A small firm builds handling equipment to order, mostly single machines for warehouse integrators. Its customers have carton stores where roller stations stand on both sides of a fenced aisle, and trucks now carry every pallet between them. They need a rail guided transfer cart: a powered car on its own straight floor track that takes one pallet from a station, carries it along the aisle and passes it off sideways to either side, without a driver.

It works two shifts a day, indoors, at 10 to 35 °C, in cardboard dust. Tracks start with one 5 m section and may grow to 80 m. If power fails, the car must stop by itself, and two people must be able to push it clear with its load. An emergency stop must be within reach at both ends of the car.

The maker has sawing, sheet and plate cutting, folding, welding, turning, milling and painting. Casting, moulding, gear cutting, grinding, heat treatment and plating come from regional suppliers, and drives and controls from catalogues.

| Need | Target or limit |
|---|---|
| Volume | 60 a year |
| Payload | 1,500 kg |
| Pallet | 1,200 × 1,000 mm, ISO 6780, three runners along the 1,200 side, which lies along the transfer |
| Station rollers | tops 500 mm above the floor |
| Station frames | 1,510 mm apart, centred on the track |
| Travel | 1.5 m/s, 0.5 m/s² |
| Transfer | 0.25 m/s |
| Stop at a station | within ±3 mm along the track |
| Outer stations on the first section | at least 1,900 mm apart |
| Car length over everything | 2,250 mm |
| Empty car | 900 kg, for the site's lifting gear |
| Supply | 400 V three-phase, 4 kW |
| Floor height error along the track | 25 mm |
| Cost to build, car and first section | €30,000 |

# The design

**1. What the car must carry and push**

At the mass limits the loaded car weighs 2,400 kg. With 2% rolling loss, starting at 0.5 m/s² takes 2,400 × 0.5 + 0.02 × 2,400 × 9.81 = 1,671 N.

The highest static wheel load comes at handover. The pallet's middle is about 200 mm off centre before the station takes weight, so the near rail carries 720/1,040 of the load. The front axle carries 52%, which puts 537 kg on that wheel. The cabinet makes the car nose-heavy; even with its whole 900 kg on the front axle, the wheel sees at most 537 + 450 = 987 kg, or 9.7 kN.

**2. Where the cabinet and drives go**

The deck is 1,440 mm long across the aisle, so a cabinet beside it doesn't fit between stations 1,510 apart. Under the deck's channels there are 390 mm to the floor, shared with axles and motors. The controls therefore go in a cabinet 1,450 wide, 545 high and 300 deep at one end. The travel motor lies lengthwise under the deck, which keeps the car to 1,997 mm over its guide rollers.

**3. Driving by friction**

A rack would give a sure grip but costs money on every metre of track. Two driven wheels need a friction of only 1,671/7,600 = 0.22 on the load's share of the front axle alone, which polyurethane on steel should give. The cost aim settles it.

- Wheels are 200 × 80 mm. Their tyres are rated at 1,400 kg.
- A 3 kW motor gives 20 N m at 1,430 rpm. Through 10:1, with 5% lost in the gears, that is 190 N m and 1.5 m/s; the start needs 167 N m.
- The through axle is 50 mm 42CrMo4. The wheel overhangs its bearing by 85 mm: 9.7 kN × 85 mm over 10.7 cm³ at the keyway is at most 77 MPa in bending from the wheel load.
- Locking assemblies rated at 1,500 N m hold the driven wheels.
- Each idler has two 6208 bearings on a fixed 40 mm pin.

**4. One rail guides, both carry**

Flanged steel wheels would guide on both rails, but then gauge errors bind them. Plain tyres with four side rollers on the right rail avoid that. Eccentric pins set 0.3 mm of play on each flank. The left rail only carries; its flat top leaves 8 mm on each side of the tyre.

The rollers need flat flanks, so the rails are 120 × 80 × 8 S355 tube, not H-beam. Supports stand every 500 mm on levelling studs. The studs stand 30 mm higher at first and are cut off after levelling. M12 × 55 jack screws raise a support by up to 14 mm. For lower spots the track comes with M12 × 70 ones, which reach 70 − 41 = 29 mm; on high spots their heads would pass only 0.6 mm under the guide rollers' screws. Hooks reach under the rails against lifting.

**5. Stopping on a short track**

The spring brake gives 20 N m × 10 / 0.1 m = 2,000 N. Its estimated stop from 1.5 m/s, with a 730 kg car and the full load, is 1,330 mm. In the last 1,500 mm toward each buffer the safety relay allows only 0.4 m/s. A limit switch acts 160 mm before contact, against an estimated 120 mm stop from that speed.

The slow zone is sized for a car at the 900 kg limit, whose stop is 1,330 × 2,400/2,230 = 1,431 mm; a zone of 1,400 mm would be 31 mm too short. Whether the 69 mm left over are margin enough, brake tests at that mass must show. Past about 1,530 mm, the key switch would need new logic to drive the car off a limit.

The limit switch must see its steel flag on the floor for normal running, and the leading slow-down switch its own for more than 0.4 m/s, so a lost flag stops the car or keeps it slow. The last stations lie 100 mm inside the limits, 2,180 mm apart.

Tyres slip, so a laser rangefinder gives the position. It and the motor's encoder also give the relay two independent speed channels.

**6. Moving the pallet**

Ten motorised rollers would need ten motors and drive cards. One 0.55 kW gearmotor with chains costs less and serves the price aim. At 22:1 it gives 63 rpm, or 0.25 m/s on 76.2 mm rollers.

- Starting 1,500 kg at 0.5 m/s² with 3% loss takes 1,191 N × 38.1 mm = 45 N m. The drive gives 75 N m.
- Loops of 34 links, 10B-1, on 15 teeth set the roller pitch at 150.8 mm. Each wraps half a sprocket, where one long chain over all ten would touch only a few teeth.
- At least seven rollers lie under the runners, so 2.1 kN each. An uneven pallet is allowed 3,430 N on one: at mid-span the 3.4 mm tube sees 74 MPa.
- Guides 1,040 mm apart, with flared entries, leave the pallet 20 mm on each side.

**7. Frame and wheel brackets**

The wheels stand 115 mm inboard of the side members and twist them. Open channels would yield to that, so the members are 80 × 120 × 5 closed tube, on cross beams of S235 tube. Deck screws lie within 96 mm of the axles lengthwise, so the members hardly bend.

Welded brackets bolt to pads on the members. Shims set the idlers' toe and camber and align the driven wheels' brackets, then two dowel holes are reamed through bracket and pad together.

**8. Power and signals**

A battery would have to last two shifts and wears out, and a trailing cable suits 80 m badly. A shrouded four-pole conductor bar on the left rail feeds a sprung collector. The bar is fixed at one end and slides on shoulder screws, since 25 K moves its free end 7 mm.

Shielded motor cables and the encoder's line run in the right tray. The supply and the chassis sensors' leads run on the left. An optical link carries the data.

**Making**

- Rails, beams, members, angles, stop posts: sawn and drilled; frames welded, pads drilled and tapped afterwards.
- Plates, brackets, covers, cabinet: cut flat, folded and welded where needed, then painted or zinc plated. At 60 a year no press tool pays.
- Hubs, pins, spacers, roller heads: turned; the sprocket heads' teeth are cut, then all heads are welded to their tubes.
- Axle: sawn, keyway milled, ground to h6.
- Bought: gearmotors, bearings, tyres, chains, conductor bar, buffers, latches, all electrical devices.

**Assembly and service**

1. Level the rails on their studs; fit the conductor bar and floor flags.
2. Weld and paint the chassis. Thread the axle through gearbox, brackets and wheels; shim and dowel the brackets.
3. Add guides, switches, collector and trays.
4. Build the deck aside and bolt it down with eight M12 screws.
5. Bolt on the wired cabinet; lay cables; close the covers; screw down the tail's stop posts.
6. Roll the car on from one end, cap the bar and fit the end stops.

A roller comes out by lifting its chain end, once the rear guide and chain guard are off, its chains opened and its end screws removed. Cabinet devices come out through the doors. The axle, slid sideways, frees one driven wheel at a time.

**Check against the brief**

| Target | Verdict |
|---|---|
| 60 a year | met: none of the maker's own pieces needs a mould or press tool |
| 1,500 kg | wheels suffice by calculation: at most 987 kg static on a 1,400 kg tyre; the whole car is to be load tested |
| Pallet | met: 20 mm each side |
| Roller tops 500 mm | met: 500 mm |
| Station frames | met: about 24 mm free at the right guide rollers, 26 mm on the left |
| 1.5 m/s, 0.5 m/s² | drive sufficient; to be tested on a longer track, as the first section is too short for full speed |
| 0.25 m/s | met: 0.25 m/s |
| ±3 mm | to be tested |
| Stations 1,900 mm apart | met: 2,180 mm |
| Length 2,250 mm | met: 1,997 mm |
| 900 kg | expected: 600 kg by first estimate, about 730 kg summed over the pieces; to be weighed |
| 4 kW | expected: 2.5 kW at the wheels is 3.1 kW drawn at 80% efficiency, plus about 0.25 kW for controls; the deck drive runs separately; to be tested |
| Floor error 25 mm | met: the M12 × 55 jack screws reach 14 mm, the M12 × 70 ones for lower spots 29 mm; studs and flags allow 30 mm |
| Stop without power, push clear | the spring brake stops the car; pushing clear is missed beside a station, as one of the two must hold the brake's hand release at the car's side, with an arm between car and station frames. Before the design is released, a cable must take the release to a spring-return grip at each end, so that both push from there; its run, its pull on the lever and the grips' places have to be worked out. 2% loss means 471 N for the two, plus gearbox drag; to be tested |
| Emergency stops | met: five. A station frame right beside the cabinet would cover a button on its side, so besides the two there, one sits on its front, 605 mm up. The tail's two stand on posts, about 640 mm high; on the rear cover itself they would reach only about 410 mm |
| €30,000 | not costed; friction drive, one deck motor and pieces without moulds or press tools serve it; parts and hours must be priced before release |
| Two shifts, 10 to 35 °C, cardboard dust | not shown: brushes sweep the rails and a filter fan cools the cabinet, but its temperature at 35 °C with dusty filters, and the life of tyres, chains and bearings, have to be worked out |
| Track up to 80 m | not shown: rangefinder and data link reach 100 m, but joints for rails and conductor bar aren't in the model yet; the long bar's expansion and voltage drop need sums |

The model doesn't yet have the brake release's cable and grips.

Still open:

- The buffers are for 0.4 m/s (0.2 kJ). At full speed the car carries 2.7 kJ, so they rely on the speed monitoring and the brake. A risk assessment must find both reliable enough, or larger buffers must be fitted.

A trade-off I accept:

- The short chain loops have no tensioner and are replaced when worn.

design.py (build123d, millimetres) builds the pieces and their assembly, and ends with product, the parts list, where each made piece names the folder of its shop programs. Its other words: bodies: what moves as one, the first standing still; joins: how the copies of a body hold; joints: a tree, each at 0 in the pose drawn; stops: copies that meet at the end of a range; couples: gears, screws, belts and cables; springs: their two ends; cables: drawn only; order: each copy with the way it comes from, and how far; show: about six seconds of the product at work; stands: false if it is held, hung or bolted down; mounted: what a wall, door or bench holds; bends: pressed aside as the other moves; carries: the load of its use; yearly: how many are made in a year; spec: the ratings, loads, sizes and flows of such a product; drives: what moves each axis; tools: tool points with their payload; tolerances: datums, sizes and fits that matter, by piece. Part 1 of 5:

FILE: design.py
"""Rail guided pallet shuttle: a car with a roller deck and an end cabinet, on one section of its track."""

import math
from functools import cache

from build123d import *


X, Y, Z, ORIGIN = Vector(1, 0, 0), Vector(0, 1, 0), Vector(0, 0, 1), Vector(0, 0, 0)
SIDES = (1, -1)  # right, left
CLEAR = {4: 4.5, 5: 5.5, 6: 6.6, 8: 9, 10: 11, 12: 13.5, 14: 16, 16: 18}  # clearance holes
TAP_DRILL = {5: 4.2, 6: 5, 8: 6.8, 10: 8.5, 12: 10.2, 14: 12, 16: 14}
END_THREAD = (12, 24, 30)  # in the ends of shafts: size, thread, hole
PANEL_HOLE, PANEL_THREAD = 22.3, 22  # IEC 60947-5-1 panel hole, M22 x 1.5 barrel
SENSOR_HOLE, SENSOR_THREAD = 18.5, 18  # M18 x 1 sensor barrel
CHAMFER, SPACER_EDGE = 1, 0.3

# Track
GAUGE, RAIL_TOP = 1040, 150
RAIL = (120, 80, 8, 12)  # width, height, wall, corner
RAIL_Z = RAIL_TOP - RAIL[1] / 2
TRACK_START, TRACK_LENGTH = -1650, 5000  # one section of the site's track
SUPPORT_PITCH = 500
CHAIR, CHAIR_LENGTH = (60, 40, 4, 6), 70
SOLE_T, SOLE_WIDTH, SOLE_OUT, SOLE_IN = 12, 90, 120, 158
SOLE_Z = RAIL_TOP - RAIL[1] - CHAIR[1] - SOLE_T
STUD_X, JACK_X = 90, 136
ANCHOR_SLOT, ANCHOR_WASHER, THIN_NUT = (32, 22), (50, 3), 8  # the slots set the gauge; ISO 7093 M16 and ISO 4035 M16
BAR_LENGTH, BAR_DEPTH, BAR_HEIGHT = 4800, 25, 76
POLES, GROOVE_W, GROOVE_DEPTH, COPPER_T = (-29, -13, 13, 29), 8, 14, 3
# The bar is fixed beside its feed box and slides on shoulder screws elsewhere; 25 K move its free end 7 along the rail
BAR_FIXED, BAR_HANGERS, BAR_GROWTH = 2200, (-2200, -1100, 0, 1100), 10
BAR_WEB, BAR_RECESS, BAR_SHOULDER = 9.7, 11, (6, 10, 9.5)  # the web lies 0.3 free under the heads; ISO 7379 shoulder, its length, its M5 thread
BAR_CAP, COPPER_SHORT, CAP_TONGUE = 40, 25, 20  # closes the bar's free end, which slides on its tongues
BAR_CAP_SCREW = -(BAR_LENGTH + BAR_CAP) / 2 - BAR_GROWTH
TRAVEL = (-1400, 1300)  # from buffer to buffer
STOP_LEG, STOP_T, STOP_Z, STOP_ANCHORS = 150, 20, 16, (45, 125)
BUFFER_D, BUFFER_LENGTH, BUFFER_Z = 70, 70, 100
FLAG_W, FLAG_T, FLAG_Z, FLAG_GAUGE = 80, 6, 37, 22  # its nuts set it 4 under the switches, which are sure of it up to 6.5
FLAG_STUD, FLAG_END, FLAG_SPAN = 90, 60, 460  # the studs let a flag follow rails that are levelled 30 higher
# The brake stops the loaded car in 1330 from 1.5 m/s, or 1431 at 2400 kg, and in 120 from the 0.4 m/s that the slow zone allows
SLOW_ZONE, LIMIT_ZONE, STATION_ROOM = 1500, 160, 100  # a switch runs off its flag so far before the buffers; the last stations lie inside the limits
LIMITS = (TRAVEL[0] + LIMIT_ZONE, TRAVEL[1] - LIMIT_ZONE)
STATIONS = (LIMITS[0] + STATION_ROOM, LIMITS[1] - STATION_ROOM)
RAIL_EARTH = TRACK_LENGTH / 2 - 25

# Chassis
CAR_LENGTH = 1840
FRAME_W, FRAME_Z, NOSE_Y = 1350, 175, 80
BEAM, END_BEAM_W = (80, 80, 6, 9), 1380  # wall and width
BEAM_Z, BEAM_TOP = FRAME_Z + BEAM[1] / 2, FRAME_Z + BEAM[1]
MEMBER = (80, 120, 5, 8)
MEMBER_X, MEMBER_Z, MEMBER_TOP = (FRAME_W - MEMBER[0]) / 2, BEAM_TOP + MEMBER[1] / 2, BEAM_TOP + MEMBER[1]
MEMBER_START, PLUG_T = 305, 3
MEMBER_END = CAR_LENGTH - PLUG_T
ARM_LENGTH, MIDDLE_Y = 400, 1260
LEG, LEG_X, FOOT_Z, FOOT_T, FOOT_TOE = (70, 70, 5, 8), 268, 30, 8, 8
LEG_LENGTH = FRAME_Z - FOOT_Z - FOOT_T
PAD_T = 15

# Wheels and their brackets, measured from the wheel's middle with x outward
WHEEL_D, WHEEL_W, HUB_D = 200, 80, 160
BAND_FIT = 0.08  # as turned; a knurl raises the seats to the bands' grip of 0.3 to 0.4 and is drawn plain
FRONT_AXLE, WHEELBASE = 470, 1150
AXLE_Z = RAIL_TOP + WHEEL_D / 2
PLATE_T, FORK_X, FORK_Y, FORK_LOW, FORK_HIGH, WELD_LAND = 12, 48, 105, -72, 85, 8
PAD_Y, PAD_LOW, PAD_HIGH = 160, 20, 110
PAD_SCREWS = [(y, z) for y in (-140, 140) for z in (40, 90)]
PAD_DOWELS = [(y, 65) for y in (-140, 140)]
WHEEL_PAD_T, SHIM_T, SHIM_SIDE = 12, 3, 36
HOOK_SCREWS = [(x, -45) for x in (-25, 25)]
BRUSH_SCREWS, BRUSH_T = [(x, 30) for x in (-20, 20)], 4  # above the beams, where a spanner reaches them
AXLE_D, AXLE_PLAY, PIN_D = 50, 0.01, 40  # the axle is ground to h6
LOCK_D, LOCK_LENGTH, LOCK_CIRCLE, HUB_LAND, HUB_BORE = 80, 45, 65, 6, AXLE_D + 2  # locking assembly 50 x 80, and the land that it stops on
AXLE_LENGTH = GAUGE - WHEEL_W + 2 * (HUB_LAND + LOCK_LENGTH)  # slid to one side, it lets the other wheel drop out of its bracket
KEY_W, KEY_H, KEY_SEAT, HUB_KEYWAY, GEARBOX_KEY = 14, 9, 5.5, 28.8, 100  # DIN 6885 for a 50 shaft
END_PLAY = 0.3  # at each end of a sleeve or spacer that lies between sawn or welded faces
UNIT_SIDE, UNIT_HOLES, UNIT_FLANGE, UNIT_HEIGHT = 143, 111, 16, 40  # UCF210 flange unit
UNIT_RING_D, UNIT_RING, UNIT_SET, UNIT_SET_WAYS = 62.5, (3, 54.6), 45.6, [X.rotate(Axis.Z, s * 60) for s in SIDES]
DRIVE_CHEEK_T = 15
UNIT_X = -FORK_X - DRIVE_CHEEK_T
UNIT_SCREWS = [(a * UNIT_HOLES / 2, b * UNIT_HOLES / 2) for a in SIDES for b in SIDES]
SET_COLLAR = (AXLE_D, 80, 18)  # DIN 705
IDLER_BEARING, GUIDE_BEARING, ROLLER_BEARING = (40, 80, 18), (25, 52, 15), (20, 47, 14)  # 6208, 6205, 6204
SEAT_PLAY, SEAT_GRIP = 0.02, 0.02  # in a bearing's standing ring, and round its turning ring
IDLER_SHOULDER, PIN_LENGTH, PIN_END = 70, 134, 14
KEEPER_T, KEEPER_FLAT, KEEPER_SCREWS = 6, 14, [(y, 31) for y in (-25, 25)]
KEEPER_SLOT = (PIN_END - KEEPER_T - 0.3, PIN_END + 0.2)
HOOK_SIDE, HOOK_GAP, HOOK_W, HOOK_TOE, HOOK_REACH = 10, 4, 26, 12, 30
LAND_PLAY, LAND_RELIEF, LAND_EDGE = 0.5, 1, 0.5  # a land between a hub's bearings holds the loose sleeve within reach of the pin's chamfer
IDLER_SLEEVE = (PIN_D + 0.2, 50, WHEEL_W - 2 * IDLER_BEARING[2])
IDLER_SPACER = (PIN_D + 0.2, 50, FORK_X - WHEEL_W / 2 - END_PLAY)

# Travel drive
GEARBOX_X, GEARBOX_HALF, GEARBOX_NOSE, HOLLOW_D, HOLLOW_HALF, TRAVEL_RATIO = 120, 73, 165, 70, 86, 10
TRAVEL_MOTOR = dict(d=196, body=270, core=140, rotor=95, shaft=30, brake=60, box=(110, 60))  # IEC frame 100
RELEASE_Z, RELEASE_REACH, RELEASE_DIP, RELEASE_SWING = TRAVEL_MOTOR["body"] + 35, 570, 4, 5  # the brake's hand lever, which passes under the right member
RELEASE_T, RELEASE_SPRING = 12, (9, 11, 15)  # wire 1, 3.5 active coils, ground ends, free length 19, 2.9 N/mm: it returns the lever with 12 N as fitted, 33 N when pulled
TRAVEL_ENTRY, DECK_ENTRY, MOTOR_GLAND = -Y, -Z, (22, 20)  # the way that each motor's glands point, and their size
ARM_T, ARM_SCREWS = 10, [(a * 37, b * 37) for a in SIDES for b in SIDES]
ARM_PIN = (-135, -110)  # from the axle
ARM_X = GEARBOX_X - GEARBOX_HALF - ARM_T / 2
BUSH_D, BUSH_GRIP, BUSH_LENGTH, LUG_T = 40, 0.09, 24, 8

# Guide rollers
ANGLE_LEG, ANGLE_T, ANGLE_LENGTH, ANGLE_Z = 80, 10, 400, 170
ANGLE_SCREW_X, ANGLE_SCREW_Z = 137, 222
BACKING = (308, 12, 30)  # inside the beam, behind each angle
GUIDE_D, GUIDE_W, GUIDE_HUB, GUIDE_Z, GUIDE_OUT = 150, 35, 120, 87, 45
GUIDE_PLAY, ECCENTRIC, GUIDE_SHOULDER = 0.3, 1.5, 45
GUIDE_X = (RAIL[0] + GUIDE_D) / 2 + GUIDE_PLAY
COLLAR_D, STEP_D, STEP_LENGTH, SHANK_D, SHANK_LENGTH, SHANK_THREAD = 40, 32, 3, 20, 36, 30
TOMMY_D, TOMMY_Z, PIN_THREAD = 8, -22, (10, 20, 25)
GUIDE_DROP, GUIDE_SEAT = ANGLE_Z - GUIDE_Z - GUIDE_W, GUIDE_W - 0.5
GUIDE_SPACER = (GUIDE_BEARING[0] + 0.2, 32, GUIDE_W - 2 * GUIDE_BEARING[2])

# Brackets under the end beams, collector, trays and covers
BRACKET_T = 5
SENSOR_X, SENSOR_W, SENSOR_LOW, SENSOR_Z, SENSOR_SCREWS = 32, 156, 98, 152, [(x, 42) for x in (-55, 55)]
SWITCH_X, SWITCH_W, SWITCH_LOW = -96, 45, 54
SWITCH_SCREWS, SWITCH_OUT = [(0, 24), (0, 52)], 112
LIMIT_X = 160  # the limit switch hangs at the tail; the slow-down switches hang in line, one at each end
SWITCH_XS = (SWITCH_X, -LIMIT_X, -SWITCH_X)  # along their end beams: nose slow-down, limit, tail slow-down
NOSE_SWITCH, TAIL_SWITCH = NOSE_Y + SWITCH_OUT, CAR_LENGTH - SWITCH_OUT
LIMIT_FLAG = tuple(TAIL_SWITCH + limit for limit in LIMITS)  # from and to: over it the car may run
SLOW_FLAG = (NOSE_SWITCH + TRAVEL[0] + SLOW_ZONE, TAIL_SWITCH + TRAVEL[1] - SLOW_ZONE)  # the car must be slow once its leading switch has left it
COLLECTOR_Y, COLLECTOR_T, COLLECTOR_W = 1050, 6, 120
COLLECTOR_TOP, COLLECTOR_SCREWS = [(y, z) for y in (-40, 40) for z in (285, 340)], [(y, RAIL_Z) for y in (-40, 40)]
TRAY_X, TRAY_W, TRAY_Z, TRAY_WALL, TRAY_SCREWS = 345, 100, 280, 25, (-25, 25)
CLAMP_X, CLAMP_H, CLAMP_LANES = -255, 35, (-15, 15)  # holds the front sensors' leads
COVER_T, COVER_LOW, COVER_LIP = 1.5, 185, 20
COVER_HIGH, POST_LENGTH = 385, 48
HAND_HOLE = ((850, 1030), (197, 257))  # to the brake's lever
MEMBER_POSTS, ARM_POST = [(700, 285), (900, 350), (1390, 285), (1790, 350)], (220, BEAM_Z)
REAR_DEPTH, REAR_SCREWS, STOP_BUTTON = 94, (1798, 1820), (565, 1809)
STOP_POST, POST_RISE, POST_CAP_T = (50, 50, 3, 5), 215, 3  # lifts the tail's stop buttons over 600
POST_FOOT, POST_HOLE = (58, 44, 8), 36  # width under the post, width over the member, thickness; the hole lets cables and the button's nut through

# Roller deck
DECK_Y, DECK_LENGTH, BETWEEN, ROLLER_TOP = FRONT_AXLE + WHEELBASE / 2, 1440, 1205, 500
DECK_Z = MEMBER_TOP + PAD_T
CHANNEL_T, CHANNEL_H, CHANNEL_TOP, CHANNEL_FOOT = 5, 125, 50, 85
FOOT_GAUGE, TOP_GAUGE, SCREW_PAIR = 68, 36, (-14, 14)  # from the web's inner face
DECK_PAD, EYE_GAUGE = (55, 125), 111
TIE, TIES, TIE_END, NUT_PLATE = (60, 40, 5, 7), (-430, 0, 430), 90, (44, 20, 10)
CHAIN_PITCH, CHAIN_ROLLER, CHAIN_INSIDE, CHAIN_PLATE, CHAIN_HEIGHT, CHAIN_PIN = 15.875, 10.16, 9.65, 1.7, 14.7, (5.08, 19.6)  # ISO 606 10B-1
TEETH, TIP_D, TOOTH_W, SEAT_R, FLANK_R, SEAT_ANGLE = 15, 83, 9, 5.2, 21, 125  # ISO 606 tooth form
TOOTH_TAPER = (4, 1)  # radial, axial
PITCH_R = CHAIN_PITCH / 2 / math.sin(math.pi / TEETH)
LOOP_LINKS, DRIVE_LINKS, ROLLER_COUNT = 34, 54, 10
ROLLER_PITCH = (LOOP_LINKS - TEETH) / 2 * CHAIN_PITCH
ROLLER_XS = [(k - (ROLLER_COUNT - 1) / 2) * ROLLER_PITCH for k in range(ROLLER_COUNT)]
ROLLER_D, ROLLER_WALL = 76.2, 3.4
ROLLER_Z = ROLLER_TOP - ROLLER_D / 2
SHAFT_FLATS, FLAT_LENGTH, SHAFT_OUT, FLAT_PLAY = 17, 8, CHANNEL_T + 1.5, 0.3  # the shaft's front end floats in its channel, and can't turn
SHAFT_LENGTH, SHAFT_LEAD = BETWEEN + SHAFT_OUT, 2  # the chamfer on its front end lifts the sleeve
HEAD_GAP, HEAD_SEAT, HEAD_BORE, HEAD_EDGE, NECK_D, SPIGOT_LENGTH = 6, 16, 40, 4, 56, 15
ROWS, SHOULDER, SPROCKET_HEAD, PLAIN_HEAD = (5, 32), 52, 75, 34  # from the head's outer end; the seams lie clear of the bearing seats, 11 from the chain guard and 17 from the shield
HEAD_LAND, HEAD_LAND_D = (19, 24), 26.5  # holds the loose sleeve within 1.25 of the axis, and runs 0.75 clear of it on the shaft
NECK_BORE, BODY_BORE, BODY_START = 42, 61, 55  # cones between them lead the sleeve into the land
SPIGOT_D = ROLLER_D - 2 * ROLLER_WALL - 0.2
TUBE_LENGTH = BETWEEN - 2 * HEAD_GAP - SPROCKET_HEAD - PLAIN_HEAD
ROLLER_SPACER = (ROLLER_BEARING[0] + 0.2, 28, HEAD_GAP + HEAD_SEAT - ROLLER_BEARING[2] - 0.5)
SLEEVE_D, SLEEVE_WALL, SLEEVE_START = 24, 1.5, HEAD_GAP + HEAD_SEAT + END_PLAY  # between the bearings' inner rings
ROW_YS = [DECK_Y + BETWEEN / 2 - HEAD_GAP - row - TOOTH_W / 2 for row in ROWS]
DRIVE_DROP = math.sqrt((((DRIVE_LINKS - TEETH) * CHAIN_PITCH - ROLLER_PITCH) / 2) ** 2 - (ROLLER_PITCH / 2) ** 2)
DRIVE_Z, DRIVE_Y = ROLLER_Z - DRIVE_DROP, 1574  # the gearbox's face
DECK_MOTOR = dict(d=156, body=180, core=80, rotor=70, shaft=20, brake=45, box=(90, 50))  # IEC frame 80
DECK_GEARBOX, DECK_FACE, DECK_INPUT, DECK_RATIO = 130, (164, 16), (95, -75), 22
DECK_SHAFT, DECK_KEY, SPROCKET_LENGTH, SPROCKET_SET = 25, (8, 7, 28, 4, 15.8), 34, 22  # DIN 6885 for a 25 shaft
MOTOR_PLATE_T, MOTOR_PLATE_R, MOTOR_PLATE_ARM, TENSION = 8, 10, 140, 16
MOTOR_SCREWS = [(a * 70, b * 25) for a in SIDES for b in SIDES]  # outside the chain's runs
MOTOR_PAD_W, MOTOR_PAD_YS, TENSION_SCREW = 150, (-138, 2), (-52, -80)  # from the gearbox's face
HANGER_SCREWS = [(s * 55, y) for s in SIDES for y in (-115, -45)]
CASING_W, CASING_LOW, CASING_SCREWS = 216, -72, [(x, 28) for x in (-70, 70)]  # motor plate and sprocket guard close round the drive chain
GUARD_T, GUARD_REACH, GUARD_LOW, GUARD_W, GUARD_LAP, SHIELD_GAUGE = 2, 70, 402, 1458, 25, 26
FENCE_T, FENCE_GAP, FENCE_H, FENCE_STRAIGHT, FENCE_FLARE, FENCE_ANGLE = 5, 1040, 60, 1040, 170, 10
FENCE_SCREWS = (-625, -480, -160, 160, 480, 625)  # the outer ones hold the wings under the flares
FLARE_T, EYE_NOTCH = 6, (50, 12)
LANE_Y = DECK_Y - 20  # the load runs off the deck's middle, so that the chain guard lies behind the rear guide's flare
PHOTOEYES, PHOTOEYE_H, PHOTOEYE_W, PHOTOEYE_SCREWS = (-690, -560, 560, 690), 107, 44, (-12, 12)  # level with the pallet's top deck
JUNCTION_SCREWS, JUNCTION_PORTS, JUNCTION_Z, JUNCTION_X = (-88, 88), (-65, -39, -13, 13, 39, 65), 428, -150
JUNCTION_LENGTH, JUNCTION_PLUG = 192, 20

# Cabinet
CABINET_W, CABINET_H, CABINET_D, SHELL_T = 1450, 545, 300, 2
CABINET_TOP, CABINET_Z = BEAM_TOP + CABINET_H, BEAM_TOP + CABINET_H / 2
BORDER, MULLION_X, MULLION_W = 16, 351.5, 27
REBATE, LIP, BACK_FLANGE, GASKET_T, GASKET_CORNER = 25, 14, 24, 10, 2
DOOR_T, DOOR_DEPTH, DOOR_GAP, SILL_GAP = 1.5, 18, 4, 3
OPENING_H = CABINET_H - 2 * BORDER
CENTRE_OPENING, SIDE_OPENING = 2 * MULLION_X - MULLION_W, CABINET_W / 2 - BORDER - MULLION_X - MULLION_W / 2
SIDE_DOOR_X = CABINET_W / 2 - BORDER - SIDE_OPENING / 2
DOOR_H = OPENING_H - 2 * SILL_GAP
PIVOT, PIVOT_D, PIVOT_BUSH, DOOR_SWINGS = 10, 6, 8, (108.5, 114, 108.5)
PIVOT_L, PIVOT_GRIP, PIVOT_CHAMFER = 32, 0.08, 0.6  # grooved pin ISO 8745
BUSH_FLANGES = (SILL_GAP - 0.1, 1)  # a door stands on its lower bush and has play under the upper
DOORS = {"Left door": (-SIDE_DOOR_X, SIDE_OPENING, -1), "Centre door": (0, CENTRE_OPENING, -1), "Right door": (SIDE_DOOR_X, SIDE_OPENING, 1)}  # middle, opening, hinge side
PIVOT_XS = [x + side * (opening / 2 - DOOR_GAP - PIVOT) for x, opening, side in DOORS.values()]
LATCH, LATCH_DROP, LATCH_PIP, LATCH_XS, LATCH_ZS = (35, 80), 18, 42, (-405, 295, 405), (-150, 150)
WINDOW, WINDOW_X, WINDOW_Z = (100, 162), 505, 370
PANE, PANE_T, PANE_SEAL_T = (122, 182), 3, 3  # glued inside the door on a frame of foam tape
CONTROL_XS, CONTROL_ZS = [-162 + 70 * k for k in range(6)], (712, 647)
DOOR_STOP = (235, 605)  # the stop button that no station frame can cover
LIGHT, LIGHT_D, POLE_D, POLE_H, LIGHT_BASE, LIGHT_TIER = (548, 200), 60, 22, 210, 95, 35
ROOF_EYE = (645, 200)
ROOF_PLATE, ROOF_PLATE_T = ((-160, 50), (-60, 60)), 5  # under eye bolt and light pole
NOSE_BOLTS, REAR_BOLTS = (-400, 400), (-400, -140, 140, 400)
BACK_GAUGE, BACK_XS, BACK_ZS = 15, (-520, -180, 180, 520), (-130, 130)
OPTIC, OPTIC_Y, OPTIC_T = (104, 80, 160), 14, 5  # depth
AIM_PLATE, AIM_SPRING, AIM_SCREWS = (170, 160), (8.4, 11.6, 16), [(-70, -60), (70, -60), (-70, 60)]  # pivot, yaw and pitch
AIM_Y = OPTIC_Y + OPTIC[1]
UPRIGHT_Y, OPTIC_FOOT = AIM_Y + OPTIC_T + AIM_SPRING[2], [(x, y) for x in (-50, 50) for y in (172, 208)]
OPTIC_SCREWS = [(a * 35, b * 55) for a in SIDES for b in SIDES]
OPTIC_PLUGS, PLUG_Z, PLUG_LENGTH = (20, 45), 385, 22  # M12 for network and supply, on the inner side, from the back
SSI_PLUG_Z = 360  # the rangefinder's own line to the safety relay
DATA_LENS, RANGE_LENS, LENS_D, LENS_DEPTH = (-14, 20), (0, -20), 34, 8
BACKPLATE, BACKPLATE_T, PILLAR, CLINCH_HOLE = (-550, 610, 335, 770), 2.5, 20, 6.4
BACKPLATE_Y = CABINET_D - SHELL_T - PILLAR - BACKPLATE_T
PILLARS = [(x, z) for x in (-530, 30, 580) for z in (355, 750)]
DIN_X, DIN_LENGTH, DIN_ZS, DIN_SCREWS = -110, 760, (465, 695), (-360, 0, 360)  # IEC 60715 rail 35 x 7.5
DUCT_Z, DUCT_H, DUCT_DEPTH, DUCT_PITCH = 580, 60, 72, 20
INVERTERS = {"Travel inverter": (440, 610, 110, 220, 150), "Deck inverter": (555, 610, 80, 220, 140)}  # x, z, width, height, depth; both come out by the right door
DEVICES = {  # width, height, depth, rail, places
    "Power terminals": (54, 90, 75, 0, (-380,)), "Safety relay": (90, 100, 115, 0, (-300,)), "Terminal strip": (160, 60, 70, 0, (-170,)),
    "Controller": (200, 100, 90, 0, (30,)), "Network switch": (40, 100, 90, 0, (160,)), "Brake relay": (18, 90, 75, 0, (220, 240)),
    "Contactor": (45, 80, 95, 1, (-430, -370)), "Travel breaker": (54, 90, 80, 1, (-290,)), "Breaker": (54, 90, 80, 1, (-230, -170)), "Power supply": (60, 125, 120, 1, (-70,))}
GLAND_Z, GLAND_XS, GLAND_THREAD = 302, (-380, -345, -310, -200, 130, 220, 255, 310, 345, 380, -135), 20
FAN, FAN_HOLE, FAN_SCREWS = (-632, 600), 92, [(a * 54, b * 54) for a in SIDES for b in SIDES]
VENTS = [FAN, (-FAN[0], FAN[1])]  # air in, air out
RESISTOR_Z, RESISTOR_SCREWS = 690, (-165, 165)
EARTH_Y, EARTH_Z, EARTH_OFFSET, BOND_X = 60, 330, 60, -95
POCKET_Z, POCKET_H, POCKET_DEPTH = 690, 110, 42  # in the cabinet's ends, so that nothing stands out toward the stations
BUTTON_POCKET, SWITCH_POCKET, END_BUTTON_Y, ISOLATOR_Y = (40, 150), (40, 265), 95, 210
ISOLATOR_SIDE, ISOLATOR_DEPTH, ISOLATOR_PLATE_T, ISOLATOR_SCREWS = 64, 65, 6, [(a * 24, b * 24) for a in SIDES for b in SIDES]

# Load
PALLET, PALLET_X = (1200, 1000, 140), 60  # ISO 6780
CARTON, CARTON_GAP, LAYERS = (624, 416, 296), 4, 5
HANDOVER = 1500


# Features that many pieces share

def at(point, z=Z, x=None):
    return Plane(origin=point, z_dir=z, x_dir=x).location


def block(x, y, z, mode=Mode.ADD):
    with Locations((min(x), min(y), min(z))):
        Box(*(abs(b - a) for a, b in (x, y, z)), align=Align.MIN, mode=mode)


def rods(starts, way, d, length, mode=Mode.ADD):
    with Locations(*[at(start, way) for start in starts]):
        Cylinder(d / 2, length, align=(Align.CENTER, Align.CENTER, Align.MIN), mode=mode)


def holes(starts, way, d, depth):
    rods(starts, way, d, depth, Mode.SUBTRACT)


def tapped_end(start, way, d, thread, depth):
    holes([start], way, d, thread)
    holes([start], way, TAP_DRILL[d], depth)


def span(width):
    return -width / 2, width / 2


def outline(plane, corners, radius=0):
    with BuildSketch(plane) as sketch:
        Polygon(*corners, align=None)
        if radius:
            fillet(sketch.vertices(), radius)
    return sketch.sketch


def rounded(plane, u, v, radius):
    return outline(plane, [(u[0], v[0]), (u[1], v[0]), (u[1], v[1]), (u[0], v[1])], radius)


def slots(plane, middles, length, width, turn=0):
    with BuildSketch(plane) as sketch:
        with Locations(*middles):
            SlotOverall(length, width, rotation=turn)
    return sketch.sketch


def hexagon(flats, z):
    with BuildSketch(Plane.XY.offset(z)) as sketch:
        RegularPolygon(flats / 2, 6, major_radius=False)
    return sketch.sketch


def turned(profile, axis=Axis.Z, mode=Mode.ADD):
    """Revolves (radius, place along the axis) corners about X, Y or Z."""
    plane = Plane.XZ if axis == Axis.Z else Plane.XY if axis == Axis.Y else Plane.YX
    revolve(outline(plane, profile), axis, mode=mode)


def ring_profile(bore, outside, length, edge):
    a, b = bore / 2, outside / 2
    return [(a + edge, 0), (b - edge, 0), (b, edge), (b, length - edge), (b - edge, length), (a + edge, length), (a, length - edge), (a, edge)]


def hollow_section(plane, size):
    width, height, wall, corner = size
    with BuildSketch(plane) as sketch:
        RectangleRounded(width, height, corner)
        RectangleRounded(width - 2 * wall, height - 2 * wall, corner - wall, mode=Mode.SUBTRACT)
    return sketch.sketch


def angle_section(plane, leg, t):
    return outline(plane, [(0, 0), (leg, 0), (leg, t), (t, t), (t, leg), (0, leg)])


def folded(plane, corners, t, r=None):
    """A bent sheet's section: corners run along one face, the metal lies to their left, r is the inside radius."""
    r, face = r or t, [Vector(*c) for c in corners]
    lefts = [Z.cross(b - a).normalized() for a, b in zip(face, face[1:])]
    other = [c + (a + b) * (t / (1 + a.dot(b))) for c, a, b in zip(face, lefts[:1] + lefts, lefts + lefts[-1:])]
    with BuildSketch(plane) as sketch:
        Polygon(*[(p.X, p.Y) for p in face + other[::-1]], align=None)
        for k in range(1, len(face) - 1):
            outer, inner = (face[k], other[k]) if lefts[k - 1].cross(lefts[k]).Z > 0 else (other[k], face[k])
            fillet(sketch.vertices().sort_by_distance(outer)[0], r + t)
            fillet(sketch.vertices().sort_by_distance(inner)[0], r)
    return sketch.sketch


def across(y):
    """The x-z plane at y."""
    return Plane.XZ.offset(-y)


# Standard parts

HEX_FLATS = {5: 8, 6: 10, 8: 13, 10: 16, 12: 18, 14: 21, 16: 24, 20: 30}
NUT_HEIGHT = {5: 4.7, 6: 5.2, 8: 6.8, 10: 8.4, 12: 10.8, 16: 14.8, 20: 18}
WELD_NUTS = {5: (10, 4, 7), 10: (17, 8, 12.5)}  # DIN 929: across flats, height, pilot
NUT_HOLE = {d: pilot + 0.1 for d, (_, _, pilot) in WELD_NUTS.items()}
FLANGE_BOLTS = {8: (17, 1.2, 8), 12: (26, 1.8, 11.5)}  # DIN 6921: flange, its thickness, head's height


@cache
def make_cap_screw(d, length):
    head, key = {5: (8.5, 4), 6: (10, 5), 8: (13, 6), 10: (16, 8), 12: (18, 10), 14: (21, 12)}[d]
    with BuildPart() as screw:
        turned([(0, -length), (d / 2 - 0.6, -length), (d / 2, 0.6 - length), (d / 2, 0), (head / 2, 0), (head / 2, 0.9 * d), (head / 2 - 0.1 * d, d), (0, d)])
        extrude(hexagon(key, d), -0.55 * d, mode=Mode.SUBTRACT)
    return screw.part


@cache
def make_button_screw(d, length):
    head, height, key = {5: (9.5, 2.75, 3), 6: (10.5, 3.3, 4), 8: (14, 4.4, 5), 12: (21, 6.6, 8)}[d]
    with BuildPart() as screw:
        turned([(0, -length), (d / 2, -length), (d / 2, 0), (head / 2, 0), (head / 2, 0.2 * height), (0.4 * head, 0.65 * height), (0.62 * key, height), (0, height)])
        extrude(hexagon(key, height), -0.6 * height, mode=Mode.SUBTRACT)
    return screw.part


@cache
def make_hex_bolt(d, length):
    with BuildPart() as bolt:
        extrude(hexagon(HEX_FLATS[d], 0), {6: 4, 8: 5.3, 10: 6.4, 12: 7.5}[d])
        rods([ORIGIN], -Z, d, length)
    return bolt.part


@cache
def make_flange_bolt(d, length):
    flange, t, height = FLANGE_BOLTS[d]
    with BuildPart() as bolt:
        extrude(hexagon(HEX_FLATS[d], 0), height)
        rods([ORIGIN], Z, flange, t)
        rods([ORIGIN], -Z, d, length)
    return bolt.part


@cache
def make_shoulder_screw():
    """Its origin lies on the shoulder's face."""
    d, length, thread = BAR_SHOULDER
    with BuildPart() as screw:
        turned([(0, -thread), (2.5, -thread), (2.5, 0), (d / 2, 0), (d / 2, length), (5, length), (5, length + 4), (4.5, length + 4.5), (0, length + 4.5)])
        extrude(hexagon(3, length + 4.5), -2.5, mode=Mode.SUBTRACT)
    return screw.part


@cache
def make_set_screw(d, length):
    with BuildPart() as screw:
        turned([(0, -length), (d / 2 - 0.6, -length), (d / 2, 0.6 - length), (d / 2, 0), (0, 0)])
        extrude(hexagon(d / 2, 0), -0.45 * d, mode=Mode.SUBTRACT)
    return screw.part


@cache
def make_nut(d, flats=None, height=None):
    with BuildPart() as nut:
        extrude(hexagon(flats or HEX_FLATS[d], 0), height or NUT_HEIGHT[d])
        holes([ORIGIN], Z, d, height or NUT_HEIGHT[d])
    return nut.part


@cache
def make_washer_nut(height):
    """An M16 nut on its large washer, drawn as one"""
    outside, t = ANCHOR_WASHER
    with BuildPart() as nut:
        extrude(hexagon(HEX_FLATS[16], t), height)
        rods([ORIGIN], Z, outside, t)
        holes([ORIGIN], Z, 16, t + height)
    return nut.part


@cache
def make_weld_nut(d):
    flats, height, pilot = WELD_NUTS[d]
    with BuildPart() as nut:
        extrude(hexagon(flats, 0), height)
        rods([ORIGIN], -Z, pilot, 0.8)
        holes([Z * height], -Z, d, height + 1)
    return nut.part


@cache
def make_lock_nut(d):
    with BuildPart() as nut:
        extrude(hexagon(HEX_FLATS[d], 0), NUT_HEIGHT[d])
        rods([ORIGIN], Z, 0.9 * HEX_FLATS[d], 1.2 * d)
        holes([ORIGIN], Z, d, 1.2 * d)
    return nut.part


@cache
def make_ring(bore, outside, length):
    with BuildPart() as ring:
        rods([ORIGIN], Z, outside, length)
        holes([ORIGIN], Z, bore, length)
    return ring.part


@cache
def make_stud(d, length):
    with BuildPart() as stud:
        turned([(0, -length), (d / 2, -length), (d / 2, -0.6), (d / 2 - 0.6, 0), (0, 0)])
    return stud.part


@cache
def make_dowel(d, length):
    with BuildPart() as dowel:
        rods([ORIGIN], Z, d, length)
        chamfer(dowel.edges().filter_by(GeomType.CIRCLE), d / 10)
    return dowel.part


@cache
def make_pull_dowel():
    with BuildPart() as dowel:
        add(make_dowel(10.01, 28))  # 10 m6
        holes([ORIGIN], Z, 6, 16)
    return dowel.part


@cache
def make_shim():
    """A pack of slotted leaves, drawn as one"""
    with BuildPart() as shim:
        extrude(rounded(Plane.XY, span(SHIM_SIDE), span(SHIM_SIDE), 3), SHIM_T)
        extrude(slots(Plane.XY, [(-SHIM_SIDE / 2, 0)], SHIM_SIDE + 13, 13), SHIM_T, mode=Mode.SUBTRACT)
    return shim.part


@cache
def make_clinch_nut():
    with BuildPart() as nut:
        turned([(2.5, -0.9), (CLINCH_HOLE / 2, -0.9), (CLINCH_HOLE / 2, 0), (4.35, 0), (4.35, 2), (2.5, 2)])
    return nut.part


@cache
def make_post(d, length):
    """Hexagon spacer with a stud below and a tapped hole on top."""
    with BuildPart() as post:
        extrude(hexagon(2 * d, 0), length)
        rods([ORIGIN], -Z, d, 8)
        holes([Z * length], -Z, d, 14)
    return post.part


@cache
def make_pillar():
    with BuildPart() as pillar:
        extrude(hexagon(HEX_FLATS[8], 0), PILLAR)
        holes([ORIGIN], Z, 8, PILLAR)
    return pillar.part


@cache
def make_key(width, height, length):
    with BuildPart() as key:
        extrude(slots(Plane.XY, [(0, 0)], length, width), height)
    return key.part


@cache
def make_eye_bolt(d):
    collar, outside, eye, shank = {10: (25, 45, 25, 17), 16: (35, 63, 35, 27)}[d]  # DIN 580
    with BuildPart() as bolt:
        with Locations(at(Z * (outside / 2 + 1), Y)):
            Torus((outside + eye) / 4, (outside - eye) / 4)
        turned([(0, -shank), (d / 2, -shank), (d / 2, 0), (collar / 2, 0), (collar / 2, 0.3 * d), (0.3 * collar, 0.6 * d), (0, 0.6 * d)])
    return bolt.part


@cache
def bearing_ring(bore, outside, width):
    with BuildPart() as ring:
        turned(ring_profile(bore, outside, width, 0.6))
    return ring.part


def make_inner_ring(size):
    bore, outside, width = size
    return bearing_ring(bore, bore + 0.32 * (outside - bore), width)


def make_outer_ring(size):
    # Balls, cage and seals are drawn as part of this ring
    bore, outside, width = size
    return bearing_ring(bore + 0.32 * (outside - bore) + 0.6, outside, width)


@cache
def make_plug(size):
    width, height, wall, corner = size
    with BuildPart() as plug:
        extrude(rounded(Plane.XY, span(width), span(height), corner), PLUG_T)
        chamfer(plug.edges().group_by(Axis.Z)[-1], 1.5)
        extrude(hollow_section(Plane.XY, (width - 2 * wall, height - 2 * wall, 1.5, corner - wall)), -11)  # its ribs are drawn plain
    return plug.part


@cache
def make_band(bore, outside, width):
    """Polyurethane tread on a steel ring, pressed on its hub's knurled seat."""
    with BuildPart() as band:
        turned([(bore / 2, 0), (outside / 2 - 3, 0), (outside / 2, 3), (outside / 2, width - 3), (outside / 2 - 3, width), (bore / 2, width)])
    return band.part


@cache
def make_barrel_sensor(bezel):
    with BuildPart() as sensor:
        turned([(0, -68), (7, -68), (7, -46), (SENSOR_THREAD / 2, -46), (SENSOR_THREAD / 2, 0), (bezel / 2, 0), (bezel / 2, 6), (bezel / 2 - 2, 8), (7, 8), (7, 7), (0, 7)])
    return sensor.part


@cache
def make_junction_box():
    with BuildPart() as box:
        extrude(rounded(Plane.XY, span(JUNCTION_LENGTH), span(30), 6), 18)
        rods([(x, 0, 18) for x in JUNCTION_PORTS], Z, 15, JUNCTION_PLUG)  # M12 plugs
        rods([(-JUNCTION_LENGTH / 2, 0, 9)], -X, 15, JUNCTION_PLUG)  # the trunk's plug
        holes([(x, 0, 0) for x in JUNCTION_SCREWS], Z, CLEAR[5], 18)
        holes([(x, 0, 6) for x in JUNCTION_SCREWS], Z, 10, 12)
    return box.part


# Track

def rail_tube(side):
    extrude(hollow_section(Plane.XZ, RAIL), TRACK_LENGTH / 2, both=True)
    holes([(-side * RAIL[0] / 2, RAIL_EARTH, 0)], X * side, 6, RAIL[2])


def make_right_rail():
    with BuildPart() as rail:
        rail_tube(1)
    return rail.part


def make_left_rail():
    with BuildPart() as rail:
        rail_tube(-1)
        holes([(-RAIL[0] / 2, y, 0) for y in (BAR_FIXED, BAR_CAP_SCREW)], X, 6, RAIL[2])
        holes([(-RAIL[0] / 2, y, 0) for y in BAR_HANGERS], X, 5, RAIL[2])
    return rail.part


@cache
def make_chair():
    with BuildPart() as chair:
        extrude(hollow_section(Plane.XZ, CHAIR), CHAIR_LENGTH / 2, both=True)
    return chair.part


@cache
def make_sole_plate():
    with BuildPart() as plate:
        extrude(rounded(Plane.XY, (-SOLE_IN, SOLE_OUT), span(SOLE_WIDTH), 8), SOLE_T)
        extrude(slots(Plane.XY, [(s * STUD_X, 0) for s in SIDES], *ANCHOR_SLOT), SOLE_T, mode=Mode.SUBTRACT)
        holes([(-JACK_X, 0, 0)], Z, 12, SOLE_T)
    return plate.part


def make_conductor_bar():
    with BuildPart() as bar:
        block((-BAR_DEPTH, 0), span(BAR_LENGTH), span(BAR_HEIGHT))
        for z in POLES:
            block((-BAR_DEPTH, GROOVE_DEPTH - BAR_DEPTH), span(BAR_LENGTH), (z - GROOVE_W / 2, z + GROOVE_W / 2), Mode.SUBTRACT)
        for start, width in ((0, CLEAR[6]), (-BAR_WEB, BAR_RECESS)):
            holes([(start, BAR_FIXED, 0)], -X, width, BAR_DEPTH)
            extrude(slots(Plane.YZ.offset(start), [(y, 0) for y in BAR_HANGERS], width + 2 * BAR_GROWTH, width), -BAR_DEPTH, mode=Mode.SUBTRACT)
        block((-60, 0), (BAR_LENGTH / 2, BAR_LENGTH / 2 + 90), span(BAR_HEIGHT))  # feed box for the site's cable
        rods([(-60, BAR_LENGTH / 2 + 45, 0)], -X, 28, 25)
        with Locations(*[(GROOVE_DEPTH - BAR_DEPTH, 0, z) for z in POLES]):
            add(make_conductor(), mode=Mode.SUBTRACT)
    return bar.part


@cache
def make_conductor():
    with BuildPart() as strip:
        block((-COPPER_T, 0), (COPPER_SHORT - BAR_LENGTH / 2, BAR_LENGTH / 2 + 40), span(GROOVE_W))
        block((-20, 0), (BAR_LENGTH / 2 + 20, BAR_LENGTH / 2 + 40), span(GROOVE_W))  # its terminal in the feed box
    return strip.part


def make_bar_cap():
    """Its origin lies on its screw; a tongue fills the end of each groove."""
    with BuildPart() as cap:
        block((-BAR_DEPTH, 0), span(BAR_CAP), span(BAR_HEIGHT))
        for z in POLES:
            block((-BAR_DEPTH, GROOVE_DEPTH - BAR_DEPTH - 0.1), (0, BAR_CAP / 2 + BAR_GROWTH + CAP_TONGUE), (z - GROOVE_W / 2 + 0.1, z + GROOVE_W / 2 - 0.1))
        holes([ORIGIN], -X, CLEAR[6], BAR_DEPTH)
        holes([X * -BAR_WEB], -X, BAR_RECESS, BAR_DEPTH)
    return cap.part


@cache
def make_end_stop():
    with BuildPart() as stop:
        extrude(angle_section(Plane.YZ, STOP_LEG, STOP_T), LEG[0] / 2, both=True)
        holes([(0, y, 0) for y in STOP_ANCHORS], Z, CLEAR[16], STOP_T)
        holes([(0, 0, BUFFER_Z - STOP_Z)], Y, 12, STOP_T)
    return stop.part


@cache
def make_buffer():
    with BuildPart() as buffer:
        turned([(0, -14), (6, -14), (6, 0), (BUFFER_D / 2, 0), (BUFFER_D / 2, BUFFER_LENGTH - 10), (BUFFER_D / 2 - 10, BUFFER_LENGTH), (0, BUFFER_LENGTH)])
    return buffer.part


def flag_holes(ends):
    reach = ends[1] - ends[0] - 2 * FLAG_END
    spans = math.ceil(reach / FLAG_SPAN)
    return [reach * (k / spans - 0.5) for k in range(spans + 1)]


def floor_flag(ends):
    with BuildPart() as flag:
        block(span(FLAG_W), span(ends[1] - ends[0]), (0, FLAG_T))
        holes([(FLAG_GAUGE, y, 0) for y in flag_holes(ends)], Z, CLEAR[12], FLAG_T)
    return flag.part


def make_limit_flag():
    return floor_flag(LIMIT_FLAG)


def make_slow_flag():
    return floor_flag(SLOW_FLAG)


# Chassis

def side_member(side):
    """Its origin lies on its axis, in the plane of the cabinet's face."""
    half, high, wall = MEMBER[0] / 2, MEMBER[1] / 2, MEMBER[2]
    with BuildPart() as member:
        extrude(hollow_section(across(MEMBER_START), MEMBER), MEMBER_END - MEMBER_START, dir=Y)
        for axle in (FRONT_AXLE, FRONT_AXLE + WHEELBASE):  # run-out for the pads' taps and reamers
            holes([(-side * half, axle + y, AXLE_Z + z - MEMBER_Z) for y, z in PAD_SCREWS + PAD_DOWELS], X * side, 14, wall)
        for end in SIDES:
            holes([(x, DECK_Y + end * (BETWEEN / 2 + FOOT_GAUGE), high) for x in SCREW_PAIR], -Z, 14, wall)
            holes([(0, DECK_Y + end * (BETWEEN / 2 + EYE_GAUGE), high)], -Z, 16, wall)
        holes([(side * half, y, z - MEMBER_Z) for y, z in MEMBER_POSTS], X * -side, 5, wall)
        holes([(0, y, high) for y in REAR_SCREWS], -Z, 5, wall)
        if side < 0:
            holes([(-half, COLLECTOR_Y + y, z - MEMBER_Z) for y, z in COLLECTOR_TOP], X, 5, wall)
    return member.part


def make_right_member():
    return side_member(1)


def make_left_member():
    return side_member(-1)


def bolt_ways(xs):
    """The cabinet's bolts go up through a beam; their heads bear inside its top wall."""
    holes([(x, 0, -BEAM[1] / 2) for x in xs], Z, 20, BEAM[2])
    holes([(x, 0, BEAM[1] / 2) for x in xs], -Z, CLEAR[10], BEAM[2])


@cache
def make_end_beam():
    half, wall = BEAM[0] / 2, BEAM[2]
    with BuildPart() as beam:
        extrude(hollow_section(Plane.YZ, BEAM), END_BEAM_W / 2, both=True)
        holes([(a * GAUGE / 2 + b * ANGLE_SCREW_X, -half, ANGLE_SCREW_Z - BEAM_Z) for a in SIDES for b in SIDES], Y, 12, wall)
        holes([(s * SENSOR_X + x, y - half, -half) for s in SIDES for x, y in SENSOR_SCREWS], Z, 6, wall)
        holes([(middle + x, y - half, -half) for middle in SWITCH_XS for x, y in SWITCH_SCREWS], Z, 6, wall)
        holes([(TRAY_X + x, half, 0) for x in TRAY_SCREWS], -Y, 5, wall)
        bolt_ways(NOSE_BOLTS)
    return beam.part


@cache
def make_backing_bar():
    length, t, width = BACKING
    with BuildPart() as bar:
        block(span(length), (0, t), span(width))
        holes([X * (s * ANGLE_SCREW_X) for s in SIDES], Y, 12, t)
    return bar.part


def make_cabinet_beam():
    with BuildPart() as beam:
        extrude(hollow_section(Plane.YZ, BEAM), FRAME_W / 2 - BEAM[0], both=True)
        holes([(s * TRAY_X + x, BEAM[0] / 2, 0) for s in SIDES for x in TRAY_SCREWS], -Y, 5, BEAM[2])
        holes([(BOND_X, BEAM[0] / 2, 0)], -Y, 6, BEAM[2])
        holes([(CLAMP_X, 0, -BEAM[1] / 2)], Z, 6, BEAM[2])
        bolt_ways(REAR_BOLTS)
    return beam.part


def make_middle_beam():
    with BuildPart() as beam:
        extrude(hollow_section(Plane.YZ, (MEMBER[1], MEMBER[0], *MEMBER[2:])), FRAME_W / 2, both=True)
        holes([(s * TRAY_X + x, -MEMBER[1] / 2, 0) for s in SIDES for x in TRAY_SCREWS], Y, 5, MEMBER[2])
        holes([(x - TRAY_X, MEMBER[1] / 2, 0) for x in TRAY_SCREWS], -Y, 5, MEMBER[2])
        holes([(JUNCTION_X + x, 0, MEMBER[0] / 2) for x in JUNCTION_SCREWS], -Z, 5, MEMBER[2])
    return beam.part


@cache
def make_cabinet_arm():
    with BuildPart() as arm:
        extrude(hollow_section(Plane.XZ, BEAM), ARM_LENGTH, dir=Y)
        holes([(BEAM[0] / 2, ARM_POST[0] - NOSE_Y - BEAM[0], 0)], -X, 5, BEAM[2])
        holes([(BEAM[0] / 2, FRONT_AXLE - NOSE_Y - BEAM[0], 0)], -X, 20, BEAM[0])  # a key reaches the drive wheel's locking screws through it
    return arm.part


@cache
def make_leg():
    with BuildPart() as leg:
        extrude(hollow_section(Plane.XY, LEG), LEG_LENGTH)
        holes([(0, LEG[1] / 2, BUFFER_Z - FOOT_Z - FOOT_T)], -Y, 6, LEG[2])  # vents the weld
    return leg.part


@cache
def make_foot():
    with BuildPart() as foot:
        extrude(rounded(Plane.XY, span(LEG[0]), (-LEG[1] / 2 - FOOT_TOE, LEG[1] / 2), 5), FOOT_T)
    return foot.part


@cache
def make_wheel_pad():
    with BuildPart() as pad:
        block((0, WHEEL_PAD_T), (-PAD_Y, PAD_Y), (PAD_LOW, PAD_HIGH))
        holes([(0, y, z) for y, z in PAD_SCREWS], X, 12, WHEEL_PAD_T)
        holes([(0, y, z) for y, z in PAD_DOWELS], X, 10, WHEEL_PAD_T)
    return pad.part


@cache
def make_deck_pad():
    with BuildPart() as pad:
        block(span(DECK_PAD[0]), (-8 - DECK_PAD[1], -8), (0, PAD_T))
        holes([(x, -FOOT_GAUGE, 0) for x in SCREW_PAIR], Z, 12, PAD_T)
        holes([(0, -EYE_GAUGE, 0)], Z, 16, PAD_T)
    return pad.part


@cache
def make_torque_lug():
    """Its origin is the pin; its straight edge is welded to the cabinet beam."""
    back, low = CABINET_D - FRONT_AXLE - ARM_PIN[0], FRAME_Z + BEAM[3] - AXLE_Z - ARM_PIN[1]
    with BuildPart() as lug:
        extrude(outline(Plane.YZ, [(back, low + 54), (back, 0), (-18, -22), (22, -22), (22, low), (back + 20, low + 54)], 4), LUG_T / 2, both=True)
        holes([X * -LUG_T], X, 12.5, 2 * LUG_T)
    return lug.part


# Wheels

def bracket_plate():
    ear, body, top = PAD_Y - 2, FORK_Y + PLATE_T + WELD_LAND, PAD_HIGH - 2
    right = [(body, FORK_LOW), (body, PAD_LOW - 15), (ear, PAD_LOW + 2), (ear, top)]
    extrude(outline(Plane.YZ, right + [(-y, z) for y, z in right[::-1]], 6), PLATE_T)
    holes([(0, y, z) for y, z in PAD_SCREWS], X, CLEAR[12], PLATE_T)
    holes([(0, y, z) for y, z in PAD_DOWELS], X, 10, PLATE_T)


@cache
def make_drive_plate():
    with BuildPart() as plate:
        bracket_plate()
        holes([ORIGIN], X, LOCK_D + 6, PLATE_T)
    return plate.part


@cache
def make_idler_plate():
    with BuildPart() as plate:
        bracket_plate()
        holes([ORIGIN], X, PIN_D, PLATE_T)
    return plate.part


@cache
def make_drive_cheek():
    with BuildPart() as cheek:
        block((0, DRIVE_CHEEK_T), (-FORK_Y, FORK_Y), (FORK_LOW, FORK_HIGH))
        holes([ORIGIN], X, AXLE_D + 14, DRIVE_CHEEK_T)
        holes([(0, y, z) for y, z in UNIT_SCREWS], X, 14, DRIVE_CHEEK_T)
    return cheek.part


@cache
def make_idler_cheek():
    with BuildPart() as cheek:
        block((0, PLATE_T), (-FORK_Y, FORK_Y), (FORK_LOW, FORK_HIGH))
        holes([ORIGIN], X, PIN_D, PLATE_T)
        holes([(0, y, z) for y, z in KEEPER_SCREWS], X, 8, PLATE_T)
    return cheek.part


@cache
def make_bracket_web():
    with BuildPart() as web:
        block((-FORK_X - PLATE_T - WELD_LAND, FORK_X), span(PLATE_T), (FORK_LOW, FORK_HIGH))
        holes([(x, -PLATE_T / 2, z) for x, z in HOOK_SCREWS], Y, 10, PLATE_T)
        holes([(x, -PLATE_T / 2, z) for x, z in BRUSH_SCREWS], Y, 8, PLATE_T)
    return web.part

@cache
def make_hook():
    """Reaches under the rail's inner edge, so that the car can't lift off."""
    near, under, z = -RAIL[0] / 2 - HOOK_SIDE, RAIL_TOP - RAIL[1] - HOOK_GAP - AXLE_Z, HOOK_SCREWS[0][1]
    corners = [(42, z + 18), (near - HOOK_W, z + 18), (near - HOOK_W, under - HOOK_TOE), (near + HOOK_REACH, under - HOOK_TOE), (near + HOOK_REACH, under), (near, under), (near, z - 22), (42, z - 22)]
    with BuildPart() as hook:
        extrude(outline(Plane.XZ, corners, 4), PLATE_T / 2, both=True)
        holes([(x, -PLATE_T / 2, z) for x, z in HOOK_SCREWS], Y, CLEAR[10], PLATE_T)
    return hook.part


@cache
def make_rail_brush():
    """Its holder lies on a web and slides down in its slots as the bristles wear."""
    with BuildPart() as brush:
        block(span(90), (0, BRUSH_T), (-75, 50))
        block(span(90), (0, 12), (-75, -60))
        for k in range(11):
            block((8 * k - 43, 8 * k - 37), (3, 9), (-75, -WHEEL_D / 2))
        extrude(slots(Plane.XZ, [(x, z + 4) for x, z in BRUSH_SCREWS], 19, CLEAR[8], 90), BRUSH_T, dir=Y, mode=Mode.SUBTRACT)
    return brush.part


def hub_profile(outside, width, seat, depth, bore, sleeve):
    """A hub with a bearing seat in each face, and between them a land round the sleeve."""
    a, b, c = (seat - SEAT_GRIP) / 2, (outside + BAND_FIT) / 2, CHAMFER
    land, floor = sleeve[1] / 2 + LAND_PLAY, depth + LAND_RELIEF
    half = [(land, floor + LAND_EDGE), (land + LAND_EDGE, floor), (bore / 2, floor), (bore / 2, depth), (a, depth), (a, c), (a + c, 0), (b - c, 0), (b, c)]
    return half + [(r, width - z) for r, z in half[::-1]]


@cache
def make_drive_hub():
    a, b, c, land = LOCK_D / 2, (HUB_D + BAND_FIT) / 2, CHAMFER, HUB_BORE / 2
    with BuildPart() as hub:
        turned([(land + c, 0), (b - c, 0), (b, c), (b, WHEEL_W - c), (b - c, WHEEL_W), (a + c, WHEEL_W), (a, WHEEL_W - c), (a, HUB_LAND), (land, HUB_LAND), (land, c)])
    return hub.part


@cache
def make_idler_hub():
    with BuildPart() as hub:
        turned(hub_profile(HUB_D, WHEEL_W, *IDLER_BEARING[1:], IDLER_SHOULDER, IDLER_SLEEVE))
    return hub.part


@cache
def make_idler_pin():
    with BuildPart() as pin:
        rods([ORIGIN], Z, PIN_D - SEAT_PLAY, PIN_LENGTH)
        chamfer(pin.edges().filter_by(GeomType.CIRCLE), CHAMFER)
        block((KEEPER_FLAT, PIN_D), span(PIN_D), KEEPER_SLOT, Mode.SUBTRACT)
    return pin.part


@cache
def make_keeper():
    with BuildPart() as keeper:
        extrude(rounded(Plane.YZ, span(80), (KEEPER_FLAT + 0.2, 46), 3), KEEPER_T)
        holes([(0, y, z) for y, z in KEEPER_SCREWS], X, CLEAR[8], KEEPER_T)
    return keeper.part


@cache
def spacer(size):
    with BuildPart() as ring:
        turned(ring_profile(*size, SPACER_EDGE))
    return ring.part


def make_idler_sleeve():
    return spacer(IDLER_SLEEVE)


def make_idler_spacer():
    return spacer(IDLER_SPACER)


def make_guide_spacer():
    return spacer(GUIDE_SPACER)


def make_roller_spacer():
    return spacer(ROLLER_SPACER)


def make_drive_axle():
    with BuildPart() as axle:
        rods([X * (-AXLE_LENGTH / 2)], X, AXLE_D - AXLE_PLAY, AXLE_LENGTH)
        extrude(slots(Plane.XY.offset(AXLE_D / 2 - KEY_SEAT), [(GEARBOX_X, 0)], GEARBOX_KEY, KEY_W), KEY_H, mode=Mode.SUBTRACT)
    return axle.part


@cache
def make_locking_assembly():
    """Its screws draw two slit cones together, which grip axle and hub; cones and screws are one solid here"""
    with BuildPart() as lock:
        turned(ring_profile(AXLE_D - AXLE_PLAY, LOCK_D, LOCK_LENGTH, 0.5))
        with PolarLocations(LOCK_CIRCLE / 2, 6):
            with Locations(Z * LOCK_LENGTH):
                add(make_cap_screw(8, 2))
    return lock.part


@cache
def make_flange_unit():
    top = UNIT_HEIGHT
    with BuildPart() as unit:
        extrude(rounded(Plane.XY, span(UNIT_SIDE), span(UNIT_SIDE), 16), UNIT_FLANGE)
        turned([(0, UNIT_FLANGE), (59, UNIT_FLANGE), (53, top), (45, top), (45, top - 5), (0, top - 5)])
        holes([ORIGIN], Z, UNIT_RING_D + 0.6, top)
        holes([ORIGIN], Z, 90, 9)
        holes([(x, y, 0) for x, y in UNIT_SCREWS], Z, CLEAR[14], UNIT_FLANGE)
    return unit.part


@cache
def make_flange_ring():
    with BuildPart() as ring:
        rods([Z * UNIT_RING[0]], Z, UNIT_RING_D, UNIT_RING[1] - UNIT_RING[0])
        holes([ORIGIN], Z, AXLE_D, UNIT_RING[1])
        for way in UNIT_SET_WAYS:
            holes([Z * UNIT_SET], way, 10, AXLE_D)
    return ring.part


@cache
def make_set_collar():
    with BuildPart() as collar:
        add(make_ring(*SET_COLLAR))
        holes([Z * (SET_COLLAR[2] / 2)], X, 10, AXLE_D)
    return collar.part


# Gearmotors; a motor stands on its flange, with its terminal box toward +x

def box_glands(entry, d, box):
    """Where the glands for motor and brake stand on the terminal box."""
    middle = Vector(d / 2 - 12 + box[1] / 2, 0, 50 + box[0] / 2)
    return [middle + entry * (box[0] / 2) + entry.cross(X) * (s * MOTOR_GLAND[0]) for s in SIDES]


def motor_housing(entry, d, body, core, rotor, shaft, brake, box):
    shell = d / 2 - 12
    with BuildPart() as motor:
        turned([(0, 0), (d / 2, 0), (d / 2, 12), (shell, 16), (shell, body), (0, body)])
        with BuildSketch(Plane.XY.offset(28)):
            with PolarLocations(shell + 4, 19, start_angle=45, angular_range=285):
                Rectangle(14, 3)
        extrude(amount=body - 52)
        extrude(rounded(Plane.YZ.offset(shell - 20), span(box[0]), (50, 50 + box[0]), 10), box[1] + 20)
        rods(box_glands(entry, d, box), entry, *MOTOR_GLAND)
        holes([Z * 14], Z, 2 * shell - 14, body - 28)
        holes([ORIGIN], Z, shaft + 0.1, body)
    return motor.part
